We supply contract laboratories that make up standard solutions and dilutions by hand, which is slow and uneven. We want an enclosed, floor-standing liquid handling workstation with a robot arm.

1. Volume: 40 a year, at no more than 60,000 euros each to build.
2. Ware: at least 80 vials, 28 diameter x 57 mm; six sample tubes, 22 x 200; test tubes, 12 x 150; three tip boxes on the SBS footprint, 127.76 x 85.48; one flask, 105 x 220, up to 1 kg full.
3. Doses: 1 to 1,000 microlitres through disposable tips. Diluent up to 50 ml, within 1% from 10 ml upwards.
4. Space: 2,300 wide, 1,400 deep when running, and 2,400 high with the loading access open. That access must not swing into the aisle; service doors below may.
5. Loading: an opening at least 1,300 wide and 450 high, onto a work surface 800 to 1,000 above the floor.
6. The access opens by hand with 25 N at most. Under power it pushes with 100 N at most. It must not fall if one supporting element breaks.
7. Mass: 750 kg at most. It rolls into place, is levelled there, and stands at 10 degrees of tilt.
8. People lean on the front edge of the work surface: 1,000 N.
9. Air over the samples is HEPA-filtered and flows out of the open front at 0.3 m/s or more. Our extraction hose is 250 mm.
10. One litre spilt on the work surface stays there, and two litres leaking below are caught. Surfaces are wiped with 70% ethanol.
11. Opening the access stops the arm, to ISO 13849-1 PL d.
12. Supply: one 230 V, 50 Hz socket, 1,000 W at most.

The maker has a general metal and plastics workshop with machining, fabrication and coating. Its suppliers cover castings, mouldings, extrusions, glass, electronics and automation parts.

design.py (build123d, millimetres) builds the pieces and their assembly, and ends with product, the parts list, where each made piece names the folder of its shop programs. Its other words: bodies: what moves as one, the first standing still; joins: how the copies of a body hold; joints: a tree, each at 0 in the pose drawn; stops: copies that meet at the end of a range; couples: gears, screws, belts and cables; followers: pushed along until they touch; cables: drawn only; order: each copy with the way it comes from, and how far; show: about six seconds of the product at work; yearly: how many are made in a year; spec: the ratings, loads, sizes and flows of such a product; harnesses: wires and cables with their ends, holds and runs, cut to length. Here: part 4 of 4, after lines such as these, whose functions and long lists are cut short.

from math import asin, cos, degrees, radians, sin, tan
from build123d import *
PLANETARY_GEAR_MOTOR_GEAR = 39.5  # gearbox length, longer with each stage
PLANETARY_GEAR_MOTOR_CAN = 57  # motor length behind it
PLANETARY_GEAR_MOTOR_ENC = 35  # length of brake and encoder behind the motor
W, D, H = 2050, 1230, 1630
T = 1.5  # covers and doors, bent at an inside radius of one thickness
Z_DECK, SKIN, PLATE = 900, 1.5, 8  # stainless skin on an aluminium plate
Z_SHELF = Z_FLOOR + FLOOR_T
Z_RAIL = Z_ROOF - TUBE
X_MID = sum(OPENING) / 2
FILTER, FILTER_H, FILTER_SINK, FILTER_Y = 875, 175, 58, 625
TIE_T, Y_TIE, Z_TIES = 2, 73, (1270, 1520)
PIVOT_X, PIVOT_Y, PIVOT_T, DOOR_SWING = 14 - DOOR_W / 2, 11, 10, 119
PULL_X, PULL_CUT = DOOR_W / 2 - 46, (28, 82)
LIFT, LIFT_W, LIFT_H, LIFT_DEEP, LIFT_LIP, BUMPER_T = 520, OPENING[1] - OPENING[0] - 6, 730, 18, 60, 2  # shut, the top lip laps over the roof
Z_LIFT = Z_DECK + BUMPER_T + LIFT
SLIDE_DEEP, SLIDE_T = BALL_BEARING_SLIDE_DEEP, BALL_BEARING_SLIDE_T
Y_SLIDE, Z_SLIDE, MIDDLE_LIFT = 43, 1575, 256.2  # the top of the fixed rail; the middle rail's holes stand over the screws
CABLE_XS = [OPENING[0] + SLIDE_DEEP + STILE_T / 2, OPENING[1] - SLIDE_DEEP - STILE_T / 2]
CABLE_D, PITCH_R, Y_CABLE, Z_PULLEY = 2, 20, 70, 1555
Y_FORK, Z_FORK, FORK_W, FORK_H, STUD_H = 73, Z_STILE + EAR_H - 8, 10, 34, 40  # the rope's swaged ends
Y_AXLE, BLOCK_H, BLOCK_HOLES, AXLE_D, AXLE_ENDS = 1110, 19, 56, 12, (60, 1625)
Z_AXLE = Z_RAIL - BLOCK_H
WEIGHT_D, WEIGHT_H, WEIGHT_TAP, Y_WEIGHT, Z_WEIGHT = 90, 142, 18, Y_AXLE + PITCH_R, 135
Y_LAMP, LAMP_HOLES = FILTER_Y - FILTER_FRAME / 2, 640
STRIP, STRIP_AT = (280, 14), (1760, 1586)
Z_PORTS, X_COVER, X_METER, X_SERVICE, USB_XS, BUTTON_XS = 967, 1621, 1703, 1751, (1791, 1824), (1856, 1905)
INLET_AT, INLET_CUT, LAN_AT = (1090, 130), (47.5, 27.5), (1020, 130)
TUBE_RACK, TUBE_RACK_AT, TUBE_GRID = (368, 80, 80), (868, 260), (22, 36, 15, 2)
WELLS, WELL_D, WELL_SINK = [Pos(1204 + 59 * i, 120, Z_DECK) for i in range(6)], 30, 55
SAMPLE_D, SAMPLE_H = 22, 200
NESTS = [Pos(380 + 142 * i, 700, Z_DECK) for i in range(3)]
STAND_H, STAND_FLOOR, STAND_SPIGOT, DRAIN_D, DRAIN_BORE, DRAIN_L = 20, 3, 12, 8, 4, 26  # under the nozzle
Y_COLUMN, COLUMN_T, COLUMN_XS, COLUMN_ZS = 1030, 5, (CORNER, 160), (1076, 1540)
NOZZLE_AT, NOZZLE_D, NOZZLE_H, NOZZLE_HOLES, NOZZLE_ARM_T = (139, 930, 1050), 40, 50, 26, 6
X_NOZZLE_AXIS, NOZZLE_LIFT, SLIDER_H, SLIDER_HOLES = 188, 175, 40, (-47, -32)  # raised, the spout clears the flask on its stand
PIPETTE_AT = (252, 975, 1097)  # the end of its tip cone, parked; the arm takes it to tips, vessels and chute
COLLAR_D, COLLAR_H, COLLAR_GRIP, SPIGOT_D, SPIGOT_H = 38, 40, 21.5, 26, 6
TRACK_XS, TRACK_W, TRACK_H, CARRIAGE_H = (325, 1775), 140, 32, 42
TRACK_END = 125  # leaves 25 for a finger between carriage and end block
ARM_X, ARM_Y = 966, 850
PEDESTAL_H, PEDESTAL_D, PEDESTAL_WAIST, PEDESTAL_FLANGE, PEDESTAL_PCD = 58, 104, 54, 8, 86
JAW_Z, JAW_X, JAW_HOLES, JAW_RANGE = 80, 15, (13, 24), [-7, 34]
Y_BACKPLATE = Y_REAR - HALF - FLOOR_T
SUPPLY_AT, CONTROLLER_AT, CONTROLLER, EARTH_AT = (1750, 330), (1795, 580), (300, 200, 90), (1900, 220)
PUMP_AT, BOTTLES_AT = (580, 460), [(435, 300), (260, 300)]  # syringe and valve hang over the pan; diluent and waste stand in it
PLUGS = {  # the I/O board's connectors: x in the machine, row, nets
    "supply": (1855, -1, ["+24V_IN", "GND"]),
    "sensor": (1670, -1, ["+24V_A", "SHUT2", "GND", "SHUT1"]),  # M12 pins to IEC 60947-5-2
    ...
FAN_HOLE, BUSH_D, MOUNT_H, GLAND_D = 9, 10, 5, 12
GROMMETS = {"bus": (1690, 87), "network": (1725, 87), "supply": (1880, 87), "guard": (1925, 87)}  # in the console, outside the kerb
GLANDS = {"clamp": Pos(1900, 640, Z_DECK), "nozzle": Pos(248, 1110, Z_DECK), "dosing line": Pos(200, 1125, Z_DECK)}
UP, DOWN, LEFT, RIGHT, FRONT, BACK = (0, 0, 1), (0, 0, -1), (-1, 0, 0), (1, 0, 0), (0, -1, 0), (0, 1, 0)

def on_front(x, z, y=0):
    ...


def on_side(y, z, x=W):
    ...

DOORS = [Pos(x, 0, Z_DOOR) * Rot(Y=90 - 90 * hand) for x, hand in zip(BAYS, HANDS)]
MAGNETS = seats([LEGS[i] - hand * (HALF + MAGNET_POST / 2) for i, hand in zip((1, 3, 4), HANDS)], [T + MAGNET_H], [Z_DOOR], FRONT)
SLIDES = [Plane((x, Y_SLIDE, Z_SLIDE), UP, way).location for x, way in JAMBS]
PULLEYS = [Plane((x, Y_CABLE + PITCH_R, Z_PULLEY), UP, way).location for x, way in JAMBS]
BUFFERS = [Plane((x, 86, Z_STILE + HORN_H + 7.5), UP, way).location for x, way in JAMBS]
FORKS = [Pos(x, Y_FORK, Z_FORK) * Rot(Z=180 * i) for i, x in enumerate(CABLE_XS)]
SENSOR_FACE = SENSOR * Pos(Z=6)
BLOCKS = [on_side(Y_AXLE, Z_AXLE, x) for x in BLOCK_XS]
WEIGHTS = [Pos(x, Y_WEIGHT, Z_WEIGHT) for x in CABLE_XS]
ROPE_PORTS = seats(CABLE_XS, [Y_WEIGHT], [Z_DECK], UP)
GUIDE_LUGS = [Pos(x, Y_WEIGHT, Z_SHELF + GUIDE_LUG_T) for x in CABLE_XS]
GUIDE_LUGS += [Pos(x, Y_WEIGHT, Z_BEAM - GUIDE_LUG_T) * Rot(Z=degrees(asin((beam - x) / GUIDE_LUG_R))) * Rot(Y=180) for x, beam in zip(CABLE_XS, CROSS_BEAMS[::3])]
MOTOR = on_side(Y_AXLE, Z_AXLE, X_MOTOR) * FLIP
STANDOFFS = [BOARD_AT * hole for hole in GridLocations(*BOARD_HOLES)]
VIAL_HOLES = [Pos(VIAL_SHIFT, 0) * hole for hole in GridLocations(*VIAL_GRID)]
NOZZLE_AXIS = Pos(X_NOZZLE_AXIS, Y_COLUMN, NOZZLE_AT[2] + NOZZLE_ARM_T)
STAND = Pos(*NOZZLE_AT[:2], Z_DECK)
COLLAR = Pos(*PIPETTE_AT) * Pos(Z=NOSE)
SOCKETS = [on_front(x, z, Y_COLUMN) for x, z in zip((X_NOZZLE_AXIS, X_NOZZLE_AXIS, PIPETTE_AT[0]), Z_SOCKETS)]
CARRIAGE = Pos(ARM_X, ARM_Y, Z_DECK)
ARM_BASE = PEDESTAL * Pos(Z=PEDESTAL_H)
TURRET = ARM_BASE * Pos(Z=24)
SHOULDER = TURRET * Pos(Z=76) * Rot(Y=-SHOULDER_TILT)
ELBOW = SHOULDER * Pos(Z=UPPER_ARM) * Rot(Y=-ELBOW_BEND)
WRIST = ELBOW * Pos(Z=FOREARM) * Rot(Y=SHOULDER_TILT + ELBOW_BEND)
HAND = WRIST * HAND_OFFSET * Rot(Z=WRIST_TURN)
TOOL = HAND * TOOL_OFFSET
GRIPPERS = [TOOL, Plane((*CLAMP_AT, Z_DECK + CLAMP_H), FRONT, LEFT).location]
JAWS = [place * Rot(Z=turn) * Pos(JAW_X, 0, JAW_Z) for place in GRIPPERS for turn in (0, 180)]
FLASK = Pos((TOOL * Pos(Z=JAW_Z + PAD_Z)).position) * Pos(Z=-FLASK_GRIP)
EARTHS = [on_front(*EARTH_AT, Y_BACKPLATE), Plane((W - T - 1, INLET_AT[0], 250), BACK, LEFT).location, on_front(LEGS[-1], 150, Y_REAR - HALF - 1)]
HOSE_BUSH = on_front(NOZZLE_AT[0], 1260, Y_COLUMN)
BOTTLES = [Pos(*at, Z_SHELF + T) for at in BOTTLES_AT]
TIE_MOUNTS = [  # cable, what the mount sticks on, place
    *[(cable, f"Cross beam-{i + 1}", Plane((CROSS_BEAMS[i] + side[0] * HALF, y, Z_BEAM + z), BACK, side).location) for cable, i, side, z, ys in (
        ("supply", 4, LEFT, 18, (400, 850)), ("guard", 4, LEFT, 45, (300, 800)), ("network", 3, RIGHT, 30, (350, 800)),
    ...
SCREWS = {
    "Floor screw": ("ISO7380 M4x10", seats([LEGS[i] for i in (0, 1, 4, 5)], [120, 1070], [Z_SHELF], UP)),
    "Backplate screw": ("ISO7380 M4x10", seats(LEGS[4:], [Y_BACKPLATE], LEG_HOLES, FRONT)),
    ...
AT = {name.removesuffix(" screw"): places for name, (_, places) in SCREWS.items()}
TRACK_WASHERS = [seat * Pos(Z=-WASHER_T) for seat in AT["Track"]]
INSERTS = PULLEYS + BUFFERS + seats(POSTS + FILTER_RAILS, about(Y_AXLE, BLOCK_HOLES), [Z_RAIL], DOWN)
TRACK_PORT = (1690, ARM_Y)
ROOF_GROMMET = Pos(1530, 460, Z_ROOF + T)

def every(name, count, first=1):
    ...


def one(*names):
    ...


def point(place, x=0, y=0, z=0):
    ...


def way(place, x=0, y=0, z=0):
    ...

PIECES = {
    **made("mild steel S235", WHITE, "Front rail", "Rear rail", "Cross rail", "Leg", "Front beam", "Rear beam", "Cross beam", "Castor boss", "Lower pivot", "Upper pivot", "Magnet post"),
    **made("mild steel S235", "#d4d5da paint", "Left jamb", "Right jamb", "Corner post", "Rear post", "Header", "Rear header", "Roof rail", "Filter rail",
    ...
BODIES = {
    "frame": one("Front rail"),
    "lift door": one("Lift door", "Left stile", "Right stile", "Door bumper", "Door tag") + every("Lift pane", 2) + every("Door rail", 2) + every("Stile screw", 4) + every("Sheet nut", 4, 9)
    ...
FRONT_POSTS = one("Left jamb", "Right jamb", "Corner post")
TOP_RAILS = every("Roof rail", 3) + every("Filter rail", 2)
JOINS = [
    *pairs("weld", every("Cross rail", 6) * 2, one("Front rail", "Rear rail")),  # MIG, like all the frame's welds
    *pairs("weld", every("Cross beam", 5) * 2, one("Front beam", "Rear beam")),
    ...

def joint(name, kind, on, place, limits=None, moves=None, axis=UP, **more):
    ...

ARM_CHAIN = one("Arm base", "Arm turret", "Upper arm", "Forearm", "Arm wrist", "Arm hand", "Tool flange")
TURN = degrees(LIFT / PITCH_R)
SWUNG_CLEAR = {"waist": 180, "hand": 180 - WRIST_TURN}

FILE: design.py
JOINTS = [
    # The weights carry the door. If a rope parts, the motor's brake holds the 1.4 N m that are left, through the other rope's wrap
    joint("lift", "slide", "frame", SLIDES[0] * Pos(-40, 0, 6), [-LIFT, 0], "lift door", RIGHT, holds_by=one("Door gearbox", "Motor shaft")),
    *[joint(f"middle rail {i}", "slide", "frame", SLIDES[i - 1] * Pos(-40, 0, 6), [SLIDE_T - 3 - MIDDLE_LIFT, 0], axis=RIGHT) for i in (1, 2)],
    joint("axle", "hinge", "frame", BLOCKS[0]),
    *[joint(f"pulley {i + 1}", "hinge", "frame", on_side(Y_CABLE + PITCH_R, Z_PULLEY, x)) for i, x in enumerate(CABLE_XS)],
    *[joint(f"weight {i + 1}", "cord", "frame", place, [-LIFT, 0], axis=DOWN) for i, place in enumerate(ROPE_PORTS)],
    # A magnet holds each cabinet door shut; only an open one swings freely
    *[joint(f"door {i + 1}", "hinge", "frame", door * Pos(PIVOT_X, PIVOT_Y), [0, DOOR_SWING], axis=DOWN, holds_by="hand") for i, door in enumerate(DOORS)],
    joint("track", "slide", "frame", CARRIAGE * Pos(Z=TRACK_H), [TRACK_XS[0] + TRACK_END - ARM_X, TRACK_XS[1] - TRACK_END - ARM_X], "carriage", RIGHT, after={"waist": 90}),
    joint("waist", "hinge", "carriage", TURRET, [-30, 215], "turret", holds_by=ARM_CHAIN[0:2]),
    joint("shoulder", "hinge", "turret", SHOULDER, [-38, 44], "upper arm", BACK, after={**SWUNG_CLEAR, "waist": 150, "wrist": -105, "elbow": -40}, holds_by=ARM_CHAIN[1:3]),
    joint("elbow", "hinge", "upper arm", ELBOW, [-45, 62], "forearm", BACK, after={**SWUNG_CLEAR, "wrist": -75, "shoulder": -21}, holds_by=ARM_CHAIN[2:4]),
    joint("wrist", "hinge", "forearm", WRIST, [-105, 140], axis=BACK, after={**SWUNG_CLEAR, "shoulder": -5}, holds_by=ARM_CHAIN[3:5]),
    joint("hand", "hinge", "wrist", HAND, [-175, 175], after={"waist": 180}, holds_by=ARM_CHAIN[4:6]),
    joint("tool", "hinge", "hand", TOOL, [-175, 175], after=SWUNG_CLEAR, holds_by=ARM_CHAIN[5:7]),
    # A gripper moves its two jaws together
    *[joint(f"jaw {i + 1}", "slide", "tool" if i < 2 else "frame", jaw * Pos(Z=-7), JAW_RANGE, axis=RIGHT, holds_by=[f"Gripper-{i // 2 + 1}", f"Jaw-{i + 1}"]) for i, jaw in enumerate(JAWS)],
    *[joint(f"button {i + 1}", "slide", "frame", on_front(x, Z_PORTS), [0, 2], axis=DOWN) for i, x in enumerate(BUTTON_XS)],
    joint("plunger", "slide", "frame", Pos(*PUMP_AT, Z_SHELF) * Pos(0, -22, 130), [0, 60], holds_by=one("Syringe pump", "Plunger")),
    joint("nozzle", "slide", "frame", NOZZLE_AXIS * Pos(0, -17.5, SLIDER_H / 2), [0, NOZZLE_LIFT], holds_by=one("Nozzle axis", "Nozzle slider")),
    joint("pipette", "slide", "frame", COLLAR, [0, COLUMN_T], lifts_off=True),
    joint("ejector", "slide", "pipette", Pos(*PIPETTE_AT), [0, 5], axis=DOWN, holds_by=one("Pipette", "Ejector")),
    joint("tip", "slide", "pipette", Pos(*PIPETTE_AT), [0, 20], axis=DOWN, loose=True, holds_by=one("Tip", "Pipette")),
    joint("flask", "slide", "tool", FLASK, [0, 15], axis=DOWN, comes_out=True, holds_by=one("Finger pad", "Flask")),  # freed by opening the jaws
    joint("tip box", "slide", "frame", NESTS[0], [0, 20], loose=True),
    joint("sample tube", "slide", "frame", WELLS[2], [0, 70], loose=True),
    joint("stopper", "slide", "sample tube", WELLS[2] * Pos(Z=SAMPLE_H - WELL_SINK), [0, 35], loose=True),
    joint("tube rack", "slide", "frame", Pos(*TUBE_RACK_AT, Z_DECK), [0, 20], loose=True),
]
STOPS = [
    {"joint": "lift", "at": -LIFT, "between": one("Door bumper", "Deck skin")},
    {"joint": "lift", "at": 0, "between": one("Left stile", "Buffer")},
    *[{"joint": f"door {i}", "at": 0, "between": [f"Cabinet door-{i}", f"Door magnet-{i}"]} for i in (1, 2, 3)],
    *[{"joint": f"door {i + 1}", "at": DOOR_SWING, "between": [f"Cabinet door-{i + 1}", cover]} for i, cover in enumerate(one("Left skirt", "Mullion", "Right skirt"))],
]
FOLLOWERS = [{"joint": f"middle rail {i}", "between": [f"Middle rail-{i}", f"Door rail-{i}", f"Fixed rail-{i}"], "toward": -1} for i in (1, 2)]  # it hangs on the stops
COUPLES = [
    {"follows": "axle", "drive": "lift", "ratio": -TURN / LIFT, "cable": True},
    *[{"follows": f"weight {i}", "drive": "axle", "ratio": -LIFT / TURN, "drum": f"Sheave-{i}"} for i in (1, 2)],
]


def balance_cable(i, x):
    """Coated steel rope from the fork on the door over the pulley and the sheave down to the stud in the weight."""
    # It is one length, and drives by one more turn round the sheave than is drawn
    rise = [["lift door", point(FORKS[i], z=FORK_H), UP], ["frame", [x, Y_CABLE, Z_PULLEY], UP], ["frame", [x, Y_CABLE + PITCH_R, Z_PULLEY + PITCH_R], BACK],
            ["frame", [x, Y_AXLE - 1, Z_AXLE + PITCH_R], BACK], ["axle", [x, Y_AXLE, Z_AXLE + PITCH_R], BACK]]
    drop = [["frame", [x, Y_AXLE, Z_AXLE + PITCH_R], BACK], ["frame", [x, Y_WEIGHT, Z_AXLE], DOWN], ["frame", point(ROPE_PORTS[i]), DOWN]]
    fall = [drop[-1], [f"weight {i + 1}", point(WEIGHTS[i], z=WEIGHT_H + STUD_H), DOWN]]
    return [{"d": CABLE_D, "finish": "steel", "through": stretch} for stretch in (rise, drop, fall)]


# Order of assembly


def put(names, side=UP, travel=60, *onward):
    """onward: further moves, until the copies are outside the machine."""
    return {"put": names, "path": [[v * travel for v in side], *onward]} if onward else {"put": names, "from": list(side), "travel": travel}


def fit(name, places, travel=30, *onward):
    """Each copy comes along its own axis."""
    sides = {}
    for copy, place in zip(every(name, len(places)), places):
        sides.setdefault(tuple(way(place, z=1)), []).append(copy)
    return [put(names, side, travel, *onward) for side, names in sides.items()]


def screw(*groups, onward=()):
    return [step for name in groups for step in fit(f"{name} screw", AT[name], int(SCREWS[f"{name} screw"][0].split("x")[1]) + 1, *onward)]


def group(name, steps, *way_in):
    return [{"group": name, "steps": steps}, put([f"@{name}"], *way_in)]


def waist_bolts(name):
    return [put([f"{name} screw-{i + 1}"], way(seat, z=1), 17, way(seat, x=60)) for i, seat in enumerate(AT[name])]


def stick_mounts(*carriers):
    return [put([f"Tie mount-{i + 1}"], way(place, z=1), 20) for i, (_, carrier, place) in enumerate(TIE_MOUNTS) if carrier.startswith(carriers)]


def door_steps(i):
    steps = [put([f"Cabinet door-{i}"]), put(every("Knuckle", 2, 2 * i - 1), BACK), put([f"Pull-{i}"], FRONT)]
    return group(f"door {i}", steps + [put([f"Pivot bush-{2 * i - k}"], way(DOORS[i - 1], z=1 - 2 * k)) for k in (0, 1)], FRONT)


def weight_steps(i, *way_in):
    """The weight goes in with its guide."""
    steps = [put([f"Weight guide-{i}"]), *[put([f"Guide lug-{k}"], way(GUIDE_LUGS[k - 1], y=-1), 20) for k in (i, i + 2)]]
    steps += group(f"weight {i}", [put([f"Weight-{i}"]), put([f"Rope stud-{i}"]), put([f"Stud nut-{i}"])], DOWN, 220)
    return group(f"guide {i}", steps, *way_in)


def gripper_steps(i):
    out = way(GRIPPERS[i], z=1)
    steps = [put([f"Gripper-{i + 1}", *every("Jaw", 2, 2 * i + 1)], out, 20), put(every("Gripper screw", 4, 4 * i + 1), out, 90)]
    for k in (2 * i + 1, 2 * i + 2):
        steps += group(f"finger {k}", [put([f"Finger-{k}"]), put([f"Finger pad-{k}"], way(JAWS[k - 1], x=-1), 10)], out, 20)
    return steps + [put(every("Finger screw", 4, 4 * i + 1), out, 70)]


ORDER = [
    # Each weldment is coated or passivated whole before anything is fitted to it, and the ropes are reeved once the weights are in
    put(one("Front rail")), put(every("Cross rail", 6), BACK), put(one("Rear rail"), BACK), put(every("Castor boss", 12), DOWN), put(every("Lower pivot", 3), DOWN),
    put(every("Leg", 12)), put(one("Front beam", "Rear beam")), put(every("Cross beam", 5), UP, 100), put(every("Upper pivot", 3) + every("Magnet post", 3) + ["Bonding stud-2"], FRONT), put(every("Mullion", 2), FRONT),
    *[put([f"Castor-{i}", f"Castor wheel-{i}", f"Castor foot-{i}"], DOWN, 20) for i in range(1, 13)],
    *fit("Door magnet", MAGNETS), *group("floor", [put(one("Floor")), put(every("Sheet nut", 6) + every("Sheet nut", 2, 13), DOWN)], UP, 5, [-W, 0, 0]), *screw("Floor"),
    put(["Toothed washer-3"], FRONT), put(["Earth nut-3"], FRONT),  # the earth nuts come off again for their ring lugs
    *group("backplate", [put(one("Backplate")), put(one("Earth stud") + every("Sheet nut", 2, 7), BACK), put(one("Toothed washer"), FRONT), put(one("Earth nut", "Power supply", "Arm controller"), FRONT), *screw("Supply", "Controller")], FRONT, 30, [700, 0, 0]),
    *screw("Backplate"), *stick_mounts("Cross beam", "Leg", "Backplate"), put(one("Syringe pump", "Plunger")), *screw("Pump"),
    *group("pan", [put(one("Drip pan")), put(["Pan end-1"], FRONT), put(["Pan end-2"], BACK)], UP, 3, [0, -D, 0]),
    *weight_steps(1, RIGHT, 45, [0, D, 0]), *weight_steps(2, LEFT, 20, [0, -D, 0]), *screw("Guide"),
    put(one("Deck plate")), *screw("Deck"), *group("skin", [put(one("Deck skin")), put(one("Tip chute") + every("Rope sleeve", 2), DOWN)], UP, 170),
    put(one("Kerb", "Fill stand", "Flask ring", "Port seal", "Hose gland") + every("Cable gland", 2) + every("Deck grommet", len(GROMMETS))),
    put(one("Front kerb") + every("Rack pin", 3) + every("Key pin", 3)), put(every("Tube well", 6), UP, 70),
    *group("upper frame", [put(one("Header")), put(TOP_RAILS, BACK), put(one("Rear header"), BACK), put(FRONT_POSTS + every("Rear post", 3), DOWN),
                           put(one("Side sill"), LEFT), put(one("Short sill", "Long sill"), BACK), put(every("Tie bar", 2), BACK), put(every("Lug", 6), DOWN),
                           put(every("Filter bar", 2)), *fit("Tube insert", INSERTS)]),
    *screw("Lug", onward=[[0, 0, 20]]), put(every("Tip nest", 3)), *screw("Nest"),
    *group("column", [put(one("Column")), put(one("Pipette dock", "Pipette shield"), FRONT), put(one("Nozzle axis", "Nozzle slider"), LEFT), put(one("Charger"), RIGHT), *screw("Axis", "Charger"),
                      put(one("Hose bush"), FRONT), put(one("Nozzle arm"), DOWN), *screw("Slider"), put(one("Nozzle"), DOWN), put(one("Spout"), DOWN, 30), *screw("Nozzle")], RIGHT, 30),
    *screw("Column", "Sill"), put(one("Track", "Carriage")), *fit("Track washer", TRACK_WASHERS), *screw("Track", onward=[[0, 0, 100], [0, -D, 0]]),
    *group("arm", [put(ARM_CHAIN), put(one("Pedestal"), DOWN), *waist_bolts("Arm")], UP, 20), *waist_bolts("Pedestal"), *gripper_steps(0),
    put(one("Clamp bracket")), *screw("Clamp"), *gripper_steps(1),

    *group("axle", [put(one("Axle")), put(["Pillow block-3", "Bearing ring-3"], LEFT, 550), put(["Sheave-1"], LEFT, 90), put(["Sheave-2"], RIGHT, 120), put(every("Sheave pin", 2)),
                    put(["Pillow block-1", "Bearing ring-1"], LEFT), put(["Pillow block-2", "Bearing ring-2"], RIGHT), put(every("Grub screw", 3), DOWN), put(one("Coupling"), RIGHT)], DOWN, 30),
    *screw("Bearing"),
    *group("door drive", [put(one("Motor bracket")), put(one("Door gearbox", "Door motor", "Motor shaft"), RIGHT), *screw("Motor")], RIGHT, 30), *screw("Bracket"),
    *fit("Pulley", PULLEYS), *fit("Pulley screw", PULLEYS, 40), *fit("Buffer", BUFFERS), *fit("Buffer screw", BUFFERS, 40),
    put(one("Door sensor"), RIGHT, 70), put(one("Sensor nut"), LEFT, 20),
    *stick_mounts("Roof rail"), put(one("UV lamp"), DOWN), *screw("Lamp"), *group("roof", [put(one("Roof")), put(one("Exhaust collar"))]),
    put(one("Filter gasket", "Roof grommet")), put(one("Fan filter unit"), UP, 100), *screw("Filter"),
    *group("console", [put(one("Control panel")), put(every("Standoff", len(STANDOFFS)) + every("Clinch nut", 2), BACK), put(one("Status light", "Service socket", "IO board"), BACK),
                       put(one("Touch PC", "Screen"), FRONT), put(one("Meter", "Service cover") + every("USB socket", 2), FRONT),
                       *[put([f"Button body-{i}", f"Button-{i}"], FRONT) for i in (1, 2)], put(every("Panel nut", 4), BACK), *screw("Board", "Socket", "Cover")], FRONT, 120),
    *screw("Panel", onward=[[0, 150, 20]]), put(one("Front band"), FRONT, 70), *screw("Band"), put(one("Left band"), LEFT, 100), put(one("Right band"), RIGHT, 100), put(one("Left skirt"), LEFT, 100),
    *group("right skirt", [put(one("Right skirt")), put(one("Bonding stud"), LEFT, 30), put(one("Mains inlet", "LAN socket"), RIGHT), put(one("LAN nut"), LEFT, 30),
                           put(["Toothed washer-2"], LEFT, 30), put(["Earth nut-2"], LEFT, 30)], RIGHT, 100), *screw("Skirt"),
    put(one("Mains guard"), UP, 34, [0, -250, 0], [-150, 0, 0], [0, -D, 0]), *screw("Guard", onward=[[0, -300, 100]]),
    *[put([f"Fixed rail-{i}", f"Middle rail-{i}"], side, 10, [0, -100, 0]) for i, side in ((1, RIGHT), (2, LEFT))], *fit("Slide screw", AT["Slide"], 25, [0, -100, 0]), put(every("Door rail", 2), UP, 350),
    *group("lift door", [put(one("Lift door")), put(every("Stile stud", 6) + every("Lift pane", 2), BACK), put(one("Door bumper"), DOWN),
                         *group("left stile", [put(one("Left stile")), put(every("Sheet nut", 2, 9), RIGHT)], BACK),
                         *group("right stile", [put(one("Right stile")), put(every("Sheet nut", 2, 11), LEFT)], BACK), put(every("Flange nut", 6), BACK)], FRONT, 110), *screw("Stile"),
    put(one("Door tag"), RIGHT, 8.5, [0, 60, 0]), put(["Flange nut-7"], LEFT, 20),
    *[put([f"Rope fork-{i + 1}"], UP, 15, way(fork, x=60), [0, 0, -150], [0, -200, 0]) for i, fork in enumerate(FORKS)], *screw("Fork"),
    put(one("Waste bin"), UP, 5, [0, -D, 0]), *group("bottle", [put(one("Bottle")), put(one("Bottle cap"), UP, 230)], UP, 30, [0, -D, 0]),
    *group("waste bottle", [put(["Bottle-2"]), put(one("Waste cap"))], UP, 30, [0, -D, 0]),
    *door_steps(1), *door_steps(2), *door_steps(3),
    put(every("Pivot screw", 3), UP, 60, [0, 150, 0]), put(every("Pivot screw", 3, 4), DOWN, 40, [0, 150, 0]),
    put(one("Console back"), BACK), *screw("Console"), put(one("Fascia")), *screw("Fascia"),
    *group("hood", [put(one("Hood")), put(["Hood end-1"], LEFT), put(["Hood end-2"], RIGHT), put(["Hood plug-1"], LEFT), put(["Hood plug-2"], RIGHT)], UP, 130), *screw("Hood"),
    *group("left side", [put(one("Left side")), put(one("Left pane"), RIGHT, 100)], LEFT, 100),
    *group("right side", [put(one("Right side")), put(one("Right pane"), LEFT, 100)], RIGHT, 100), *screw("Side"),
    *group("rear wall", [put(one("Rear wall")), put(every("Rear pane", 2), FRONT)], BACK),
    put(one("Rear panel", "Rear band"), BACK), *screw("Rear wall", "Rear band", "Rear panel"),
    put(one("Vial rack", "Tube rack", "Dark rack") + every("Tip box", 3), UP, 20), put(every("Sample tube", 6), UP, 70), put(every("Stopper", 4), UP, 30),
    put(every("Vial", len(VIAL_HOLES)), UP, 35), put(every("Test tube", 6), UP, 80), put(every("Tube cap", 6), UP, 15),
    *group("pipette", [put(one("Pipette", "Ejector")), put(one("Pipette collar"), DOWN, 200), put(one("Collar screw"), RIGHT, 20)], UP, SPIGOT_H + 2, [100, 0, 0]),
    put(one("Tip"), DOWN, 20), put(one("Flask"), way(TOOL, z=1), 40),
]


# Wiring
COLOURS = ["brown", "white", "blue", "black", "grey", "pink", "violet", "orange"]
POWER = ("+24V", "GND", "M1", "M2", "UV_N")
WIRED_AFTER = "Skirt screw-12"


def end(copy, by, at, out, **more):
    return {"on": copy, "by": by, "at": list(at), "out": list(out), **more}


def ties(cable, d):
    return [{"tie": f"Tie mount-{i + 1}", "at": point(place, z=MOUNT_H + d / 2 + 0.3), "along": way(place, x=1)} for i, (name, _, place) in enumerate(TIE_MOUNTS) if name == cable]


def lead(name, kind, d, a, b, route, nets=(), amps=0.1, **holds):
    """One cable as a harness; route lists free lengths, its ties t1, t2, ..., and the points that it is led through."""
    holds |= {f"t{i + 1}": tie for i, tie in enumerate(ties(name, d))}
    cores = {"cores": [[net, str(i + 1), str(i + 1), COLOURS[i], amps if net.startswith(POWER) else 0.05] for i, net in enumerate(nets)]} if nets else {"amps": amps}
    return {"name": name, "after": WIRED_AFTER, "ends": {"a": a, "b": b}, "holds": holds, "runs": [["a", *route, "b"]], "cables": [{"kind": kind, "d": d, "from": "a", "to": "b", **cores}]}


def board_lead(name, far, route, amps=0.1, mm2=0.25, d=4.4, **holds):
    """From a plug of the I/O board over the tie bar next to it."""
    x, row, nets = PLUGS[name]
    plug = {"board": "IO board-1", "ref": f"J{list(PLUGS).index(name) + 1}", "keyed": "marked sleeve, and tied behind its own socket"}  # no coding pins
    bar = {"tie": f"Tie bar-{1 + (row > 0)}", "at": [x, Y_TIE + d / 2 + 0.3, Z_TIES[row > 0]], "along": [0, 0, row]}
    return lead(name, f"{len(nets)}x{mm2} cable", d, plug, far, [120 if row < 0 else 110, "bar", *route], nets, amps, bar=bar, **holds)


def gland(copy, name):
    return {"by": copy, "at": point(GLANDS[name], z=7), "along": UP}


def controller(by, x, z):
    return end("Arm controller-1", by, (CONTROLLER_AT[0] + x, Y_BACKPLATE - CONTROLLER[2], CONTROLLER_AT[1] + z), FRONT, row=RIGHT)


def supply(z):
    return end("Power supply-1", "ferrule", (SUPPLY_AT[0] + 107.5, Y_BACKPLATE - 18, SUPPLY_AT[1] + z), RIGHT, row=UP, pitch=9.5)


def pc(by, x, z, **more):
    return end("Touch PC-1", by, (x, 40, z), BACK, row=RIGHT, **more)


def pump(by, x, y, z, out):
    return end("Syringe pump-1", by, point(Pos(*PUMP_AT, Z_SHELF), x, y, z), out)


MAINS = {
    "name": "mains", "after": WIRED_AFTER,
    "ends": {"inlet": end("Mains inlet-1", "spade 4.8", (W - 24, *INLET_AT), LEFT, row=BACK, pitch=12), "supply": supply(-30),
             "arm": end("Arm controller-1", "pluggable 5.08 3", (1915, 1125, CONTROLLER_AT[1] - CONTROLLER[1] / 2), DOWN, row=RIGHT),
             "earth": end("Earth stud-1", "ring M5", point(EARTHS[0]), UP, row=FRONT), "cover": end("Bonding stud-1", "ring M5", point(EARTHS[1]), BACK, row=LEFT),
             "frame": end("Bonding stud-2", "ring M5", point(EARTHS[2]), LEFT, row=FRONT)},
    "holds": {"fork": ties("mains", 8)[0]},
    "runs": [{"via": ["inlet", 205, "fork"], "cover": "sleeve"}, {"via": ["fork", 135, "supply"], "cover": "sleeve"}, ["fork", 150, "cover"],
             ["fork", 125, [EARTH_AT[0] + 30, Y_BACKPLATE - 30, EARTH_AT[1] + 75], [EARTH_AT[0], Y_BACKPLATE - 18, EARTH_AT[1] + 40], "earth"],
             ["fork", 145, "frame"], {"via": ["fork", 225, "arm"], "cover": "sleeve"}],
    "wires": [["L", "inlet.1", "supply.1", "1 mm2 brown", 4], ["N", "inlet.2", "supply.2", "1 mm2 blue", 4], ["L", "supply.1", "arm.1", "1 mm2 brown", 2.5],
              ["N", "supply.2", "arm.2", "1 mm2 blue", 2.5], *[["PE", pin, "earth.1", "1 mm2 green-yellow"] for pin in ("inlet.3", "supply.3", "arm.3", "cover.1", "frame.1")]],
}
BUS = PLUGS["bus"][2]
HARNESSES = [
    MAINS,
    board_lead("supply", supply(35), [765, [1880, 87, 930], [1880, 87, 870], "t1", 452, "t2", 560, "t3", 170], 8, 1.0, 6.2),
    board_lead("guard", controller("pluggable 3.81 6", 120, 70), [645, [1925, 87, 930], [1925, 87, 875], "t1", 502, "t2", 385], d=5.6),
    board_lead("bus", pump("M8 4", 15, 40, 254, UP), [780, [1690, 87, 930], [1690, 87, 850], [1600, 80, 780], "t1", 655, "t2", 695], 1.5),
    board_lead("sensor", end("Door sensor-1", "M12 4", point(SENSOR_FACE, z=-60), RIGHT, exit=UP), [355]),
    board_lead("meter", end("Meter-1", "lead", (X_METER, 16, Z_PORTS), BACK), [335, [1712, 58, 1040]]),
    board_lead("pc", pc("pluggable 3.81 4", 1760, 1170), [120], 0.9),
    *[board_lead(name, end(f"Button body-{i + 1}", "solder", (BUTTON_XS[i], 25, Z_PORTS), BACK, row=RIGHT, pitch=6), [350, [BUTTON_XS[i] - 8, 70, 1030]]) for i, name in enumerate(("start", "door"))],
    board_lead("light", end("Status light-1", "lead", (1830, 12, STRIP_AT[1]), BACK), [105]),
    board_lead("lamp", end("UV lamp-1", "lead", (W / 2 + 290, Y_LAMP, Z_RAIL - 11), RIGHT), [195, [1660, 110, 1570], "t1", 375, [1550, 260, 1535], [1420, 175, 1545]], 0.7),
    board_lead("fan", end("Fan filter unit-1", "M12 power", ((W + FILTER) / 2, 520, 1700), RIGHT, fitted_in_place=True),
               [335, [1700, 110, 1573], "t1", 230, [1560, 400, 1540], [1530, 450, 1560], "roof", 120], 4.2, 0.75, 6, roof={"by": "Roof grommet-1", "at": point(ROOF_GROMMET, z=-T / 2), "along": UP}),
    board_lead("motor", end("Door motor-1", "lead", point(MOTOR, z=-PLANETARY_GEAR_MOTOR_GEAR - PLANETARY_GEAR_MOTOR_CAN - PLANETARY_GEAR_MOTOR_ENC), RIGHT),
               [465, [1740, 110, 1565], "t1", 502, "t2", 325], 0.7, d=6.3),
    lead("network", "Cat6", 5, pc("RJ45", 1725, 1090, fitted_in_place=True), controller("RJ45", -130, 70), [555, [1725, 90, 1040], [1725, 87, 930], [1725, 87, 865], "t1", 452, "t2", 365]),
    lead("LAN", "Cat6", 5, end("LAN socket-1", "RJ45", (W - 22, *LAN_AT), LEFT), controller("RJ45", -40, 0), [685, [1850, 1000, 150], [1735, 990, 420]]),
    *[lead(f"USB {i + 1}", "USB cable", 3.5, end(copy, "lead", (x, 22, Z_PORTS), BACK), pc("USB-A" if i else "micro USB", x, 1060), [150 if i else 160, [x, 88, 1015]], amps=0.5)
      for i, (copy, x) in enumerate(zip(one("Service socket") + every("USB socket", 2), (X_SERVICE, *USB_XS)))],
    lead("track", "robot cable", 9, controller("M23", TRACK_PORT[0] - CONTROLLER_AT[0], 0), end("Track-1", "M23", (*TRACK_PORT, Z_DECK), DOWN), [360], amps=8),
    lead("arm", "robot cable", 7, end("Arm base-1", "lead", point(ARM_BASE, 0, PEDESTAL_D / 2, 12), BACK), end("Carriage-1", "M12 power", point(CARRIAGE, 0, 65, 26), BACK), [185, point(CARRIAGE, 0, 150, 69)], amps=6),
    lead("clamp", "4x0.25 cable", 4.4, controller("M8 4", 65, 70), end("Gripper-2", "M8 4", point(GRIPPERS[1], -55, 0, 30), BACK, fitted_in_place=True),
         [570, "gland", 175], BUS, 0.8, gland=gland("Cable gland-1", "clamp")),
    lead("nozzle", "4x0.25 cable", 4.4, pump("M8 4", -15, 110, 254, UP), end("Nozzle axis-1", "M8 4", point(SOCKETS[0]), BACK, fitted_in_place=True),
         [540, "t1", 302, "t2", 325, [270, 1110, 820], "gland", 305], BUS, 0.7, gland=gland("Cable gland-2", "nozzle")),
    lead("charger", "4x0.25 cable", 4.4, end("Nozzle axis-1", "M8 4", point(SOCKETS[1]), BACK), end("Charger-1", "M8 4", point(SOCKETS[2]), BACK), [175], BUS, 0.2),
    lead("suction line", "white PTFE hose 3.2x1.6", 3.2, end("Bottle cap-1", "fitting", point(BOTTLES[0], z=229.4), UP), pump("fitting", -18, -22, 218, LEFT), [270, [465, 370, 410]], amps=0) | {"after": "Bottle cap-1"},
    lead("dosing line", "white PTFE hose 3.2x1.6", 3.2, pump("fitting", 0, -22, 236, UP), end("Nozzle-1", "fitting", NOZZLE_AT, UP, fitted_in_place=True),
         [665, [420, 500, 760], [425, 590, 845], "t1", 302, "t2", 395, [240, 1135, 830], "gland", 705, [145, 1090, 1235], point(HOSE_BUSH), [139, 950, 1230]], amps=0, gland=gland("Hose gland-1", "dosing line")),
    lead("drain", "silicone hose 10x7", 10, end("Fill stand-1", "fitting", point(STAND, z=-DRAIN_L), DOWN), end("Waste cap-1", "fitting", point(BOTTLES[1], z=243), UP), [915], amps=0) | {"after": "Waste cap-1"},
]

SPEC = {
    "size": [W, D, Z_LIFT + LIFT_H], "volts": 230, "watts": 800,
    "mates": [["Tip nest-1", "SBS nest"], ["Tip box-1", "SBS plate"], ["Pipette-1", "tip cone 1000"], ["Tip-1", "tip 1000"], ["Dark rack-1", "tube 50 hole"], ["Nozzle-1", "1/4-28 port"],
              ["Tube rack-1", "tube 0.5 hole"], ["Tube rack-1", "tube 1.5 hole"], ["Tube rack-1", "cryovial hole"],
              ["Sample tube-1", "NS 19/26 socket"], ["Stopper-1", "NS 19/26 cone"], ["Bottle-1", "GL45 neck"]],
    "wetted": one("Vial", "Test tube", "Sample tube", "Stopper", "Flask", "Bottle", "Bottle cap", "Nozzle", "Spout", "Tip"),
    "meets": ["water", "ethanol"], "range_c": [10, 40],
    "work": [{"drive": "lift", "by": "arm", "out": "weight 1", "travel": LIFT}],
    "flows": [{"of": "water", "bar": 1, "in": point(Pos(*NOZZLE_AT), z=-2), "out": point(Pos(*NOZZLE_AT), z=-NOZZLE_H - 10), "bore": 1.5}],
    "acts": [
        *[{"act": "door", "joint": f"door {i}", "from": 0, "to": 90, "grip": f"Pull-{i}", "at": point(DOORS[i - 1], PULL_X, -3), "by": [f"Door magnet-{i}"],
           "curve": [[0, 16], [0.5, 3], [3, 1], [90, 1]], "source": "worked"} for i in (1, 2, 3)],  # on thin, coated sheet the magnet gives 60% of its rating
        {"act": "lift", "joint": "tube rack", "from": 0, "to": 20, "grip": "Tube rack-1", "at": [*TUBE_RACK_AT, Z_DECK + 65], "by": [], "curve": [[0, 19], [20, 19]], "source": "worked"},
        {"act": "plate in nest", "joint": "tip box", "from": 0, "to": 20, "grip": "Tip box-1", "at": point(NESTS[0], z=90), "by": [], "curve": [[0, 1.6], [20, 1.6]], "source": "worked"},
        {"act": "tube from hole", "joint": "sample tube", "from": 0, "to": 70, "grip": "Sample tube-3", "at": point(WELLS[2], z=80), "by": [], "curve": [[0, 1.2], [70, 1.2]], "source": "worked"},
        {"act": "ground joint", "joint": "stopper", "from": 0, "to": 35, "grip": "Stopper-1", "at": point(WELLS[2], z=SAMPLE_H - WELL_SINK + 23), "hold": "Sample tube-3",
         "by": [["Stopper-1", "Sample tube-3"]], "curve": [[0, 8], [0.5, 1], [35, 0.6]], "source": "worked"},
        {"act": "sash", "joint": "lift", "from": 0, "to": -LIFT, "grip": "Lift door-1", "at": [X_MID, 10, Z_LIFT + 10], "by": ["grease", "drag of the idle gear motor, its brake released"],
         "curve": [[0, 22], [-10, 17], [-258, 17], [-260, 22], [-LIFT, 22]], "source": "worked"},
        {"act": "key press", "joint": "button 1", "from": 0, "to": 2, "grip": "Button-1", "at": [BUTTON_XS[0], -4, Z_PORTS], "by": ["the bought button's spring"], "curve": [[0, 2], [2, 4]], "source": "worked"},
    ],
}

ARM_JOINTS = ("track", "waist", "shoulder", "elbow", "wrist", "hand")
HOME, TURNED, LOWERED, OVER_STAND, ON_STAND = (dict(zip(ARM_JOINTS, pose)) for pose in (
    (0, 0, 0, 0, 0, 0), (-100, 30, 0, 0, 0, 146), (-100, 23, -27, 18.5, 8.5, 153), (-167, 13.8, -24.8, 13.1, 11.7, 162.2), (-170, 13.8, -26, 13, 13, 162.2)))

product = {
    "name": "Automated liquid handling workstation with robot arm",
    "yearly": 40,
    "pieces": PIECES, "bodies": BODIES, "joins": JOINS, "joints": JOINTS, "stops": STOPS, "couples": COUPLES, "followers": FOLLOWERS,
    "cables": [stretch for i, x in enumerate(CABLE_XS) for stretch in balance_cable(i, x)],
    "harnesses": HARNESSES, "order": ORDER, "spec": SPEC,
    "show": [{"move": move, "seconds": seconds} for move, seconds in (
        ({"lift": -LIFT}, 0.9), ({**TURNED, "nozzle": NOZZLE_LIFT}, 1), (LOWERED, 0.4), (OVER_STAND, 0.3), (ON_STAND, 0.2),
        ({"nozzle": 142}, 0.2), ({"plunger": 60}, 0.7), ({"nozzle": NOZZLE_LIFT}, 0.2),
        (OVER_STAND, 0.2), (LOWERED, 0.3), (TURNED, 0.4), ({**HOME, "nozzle": 0, "plunger": 0}, 1), ({"lift": 0}, 0.9))],
}
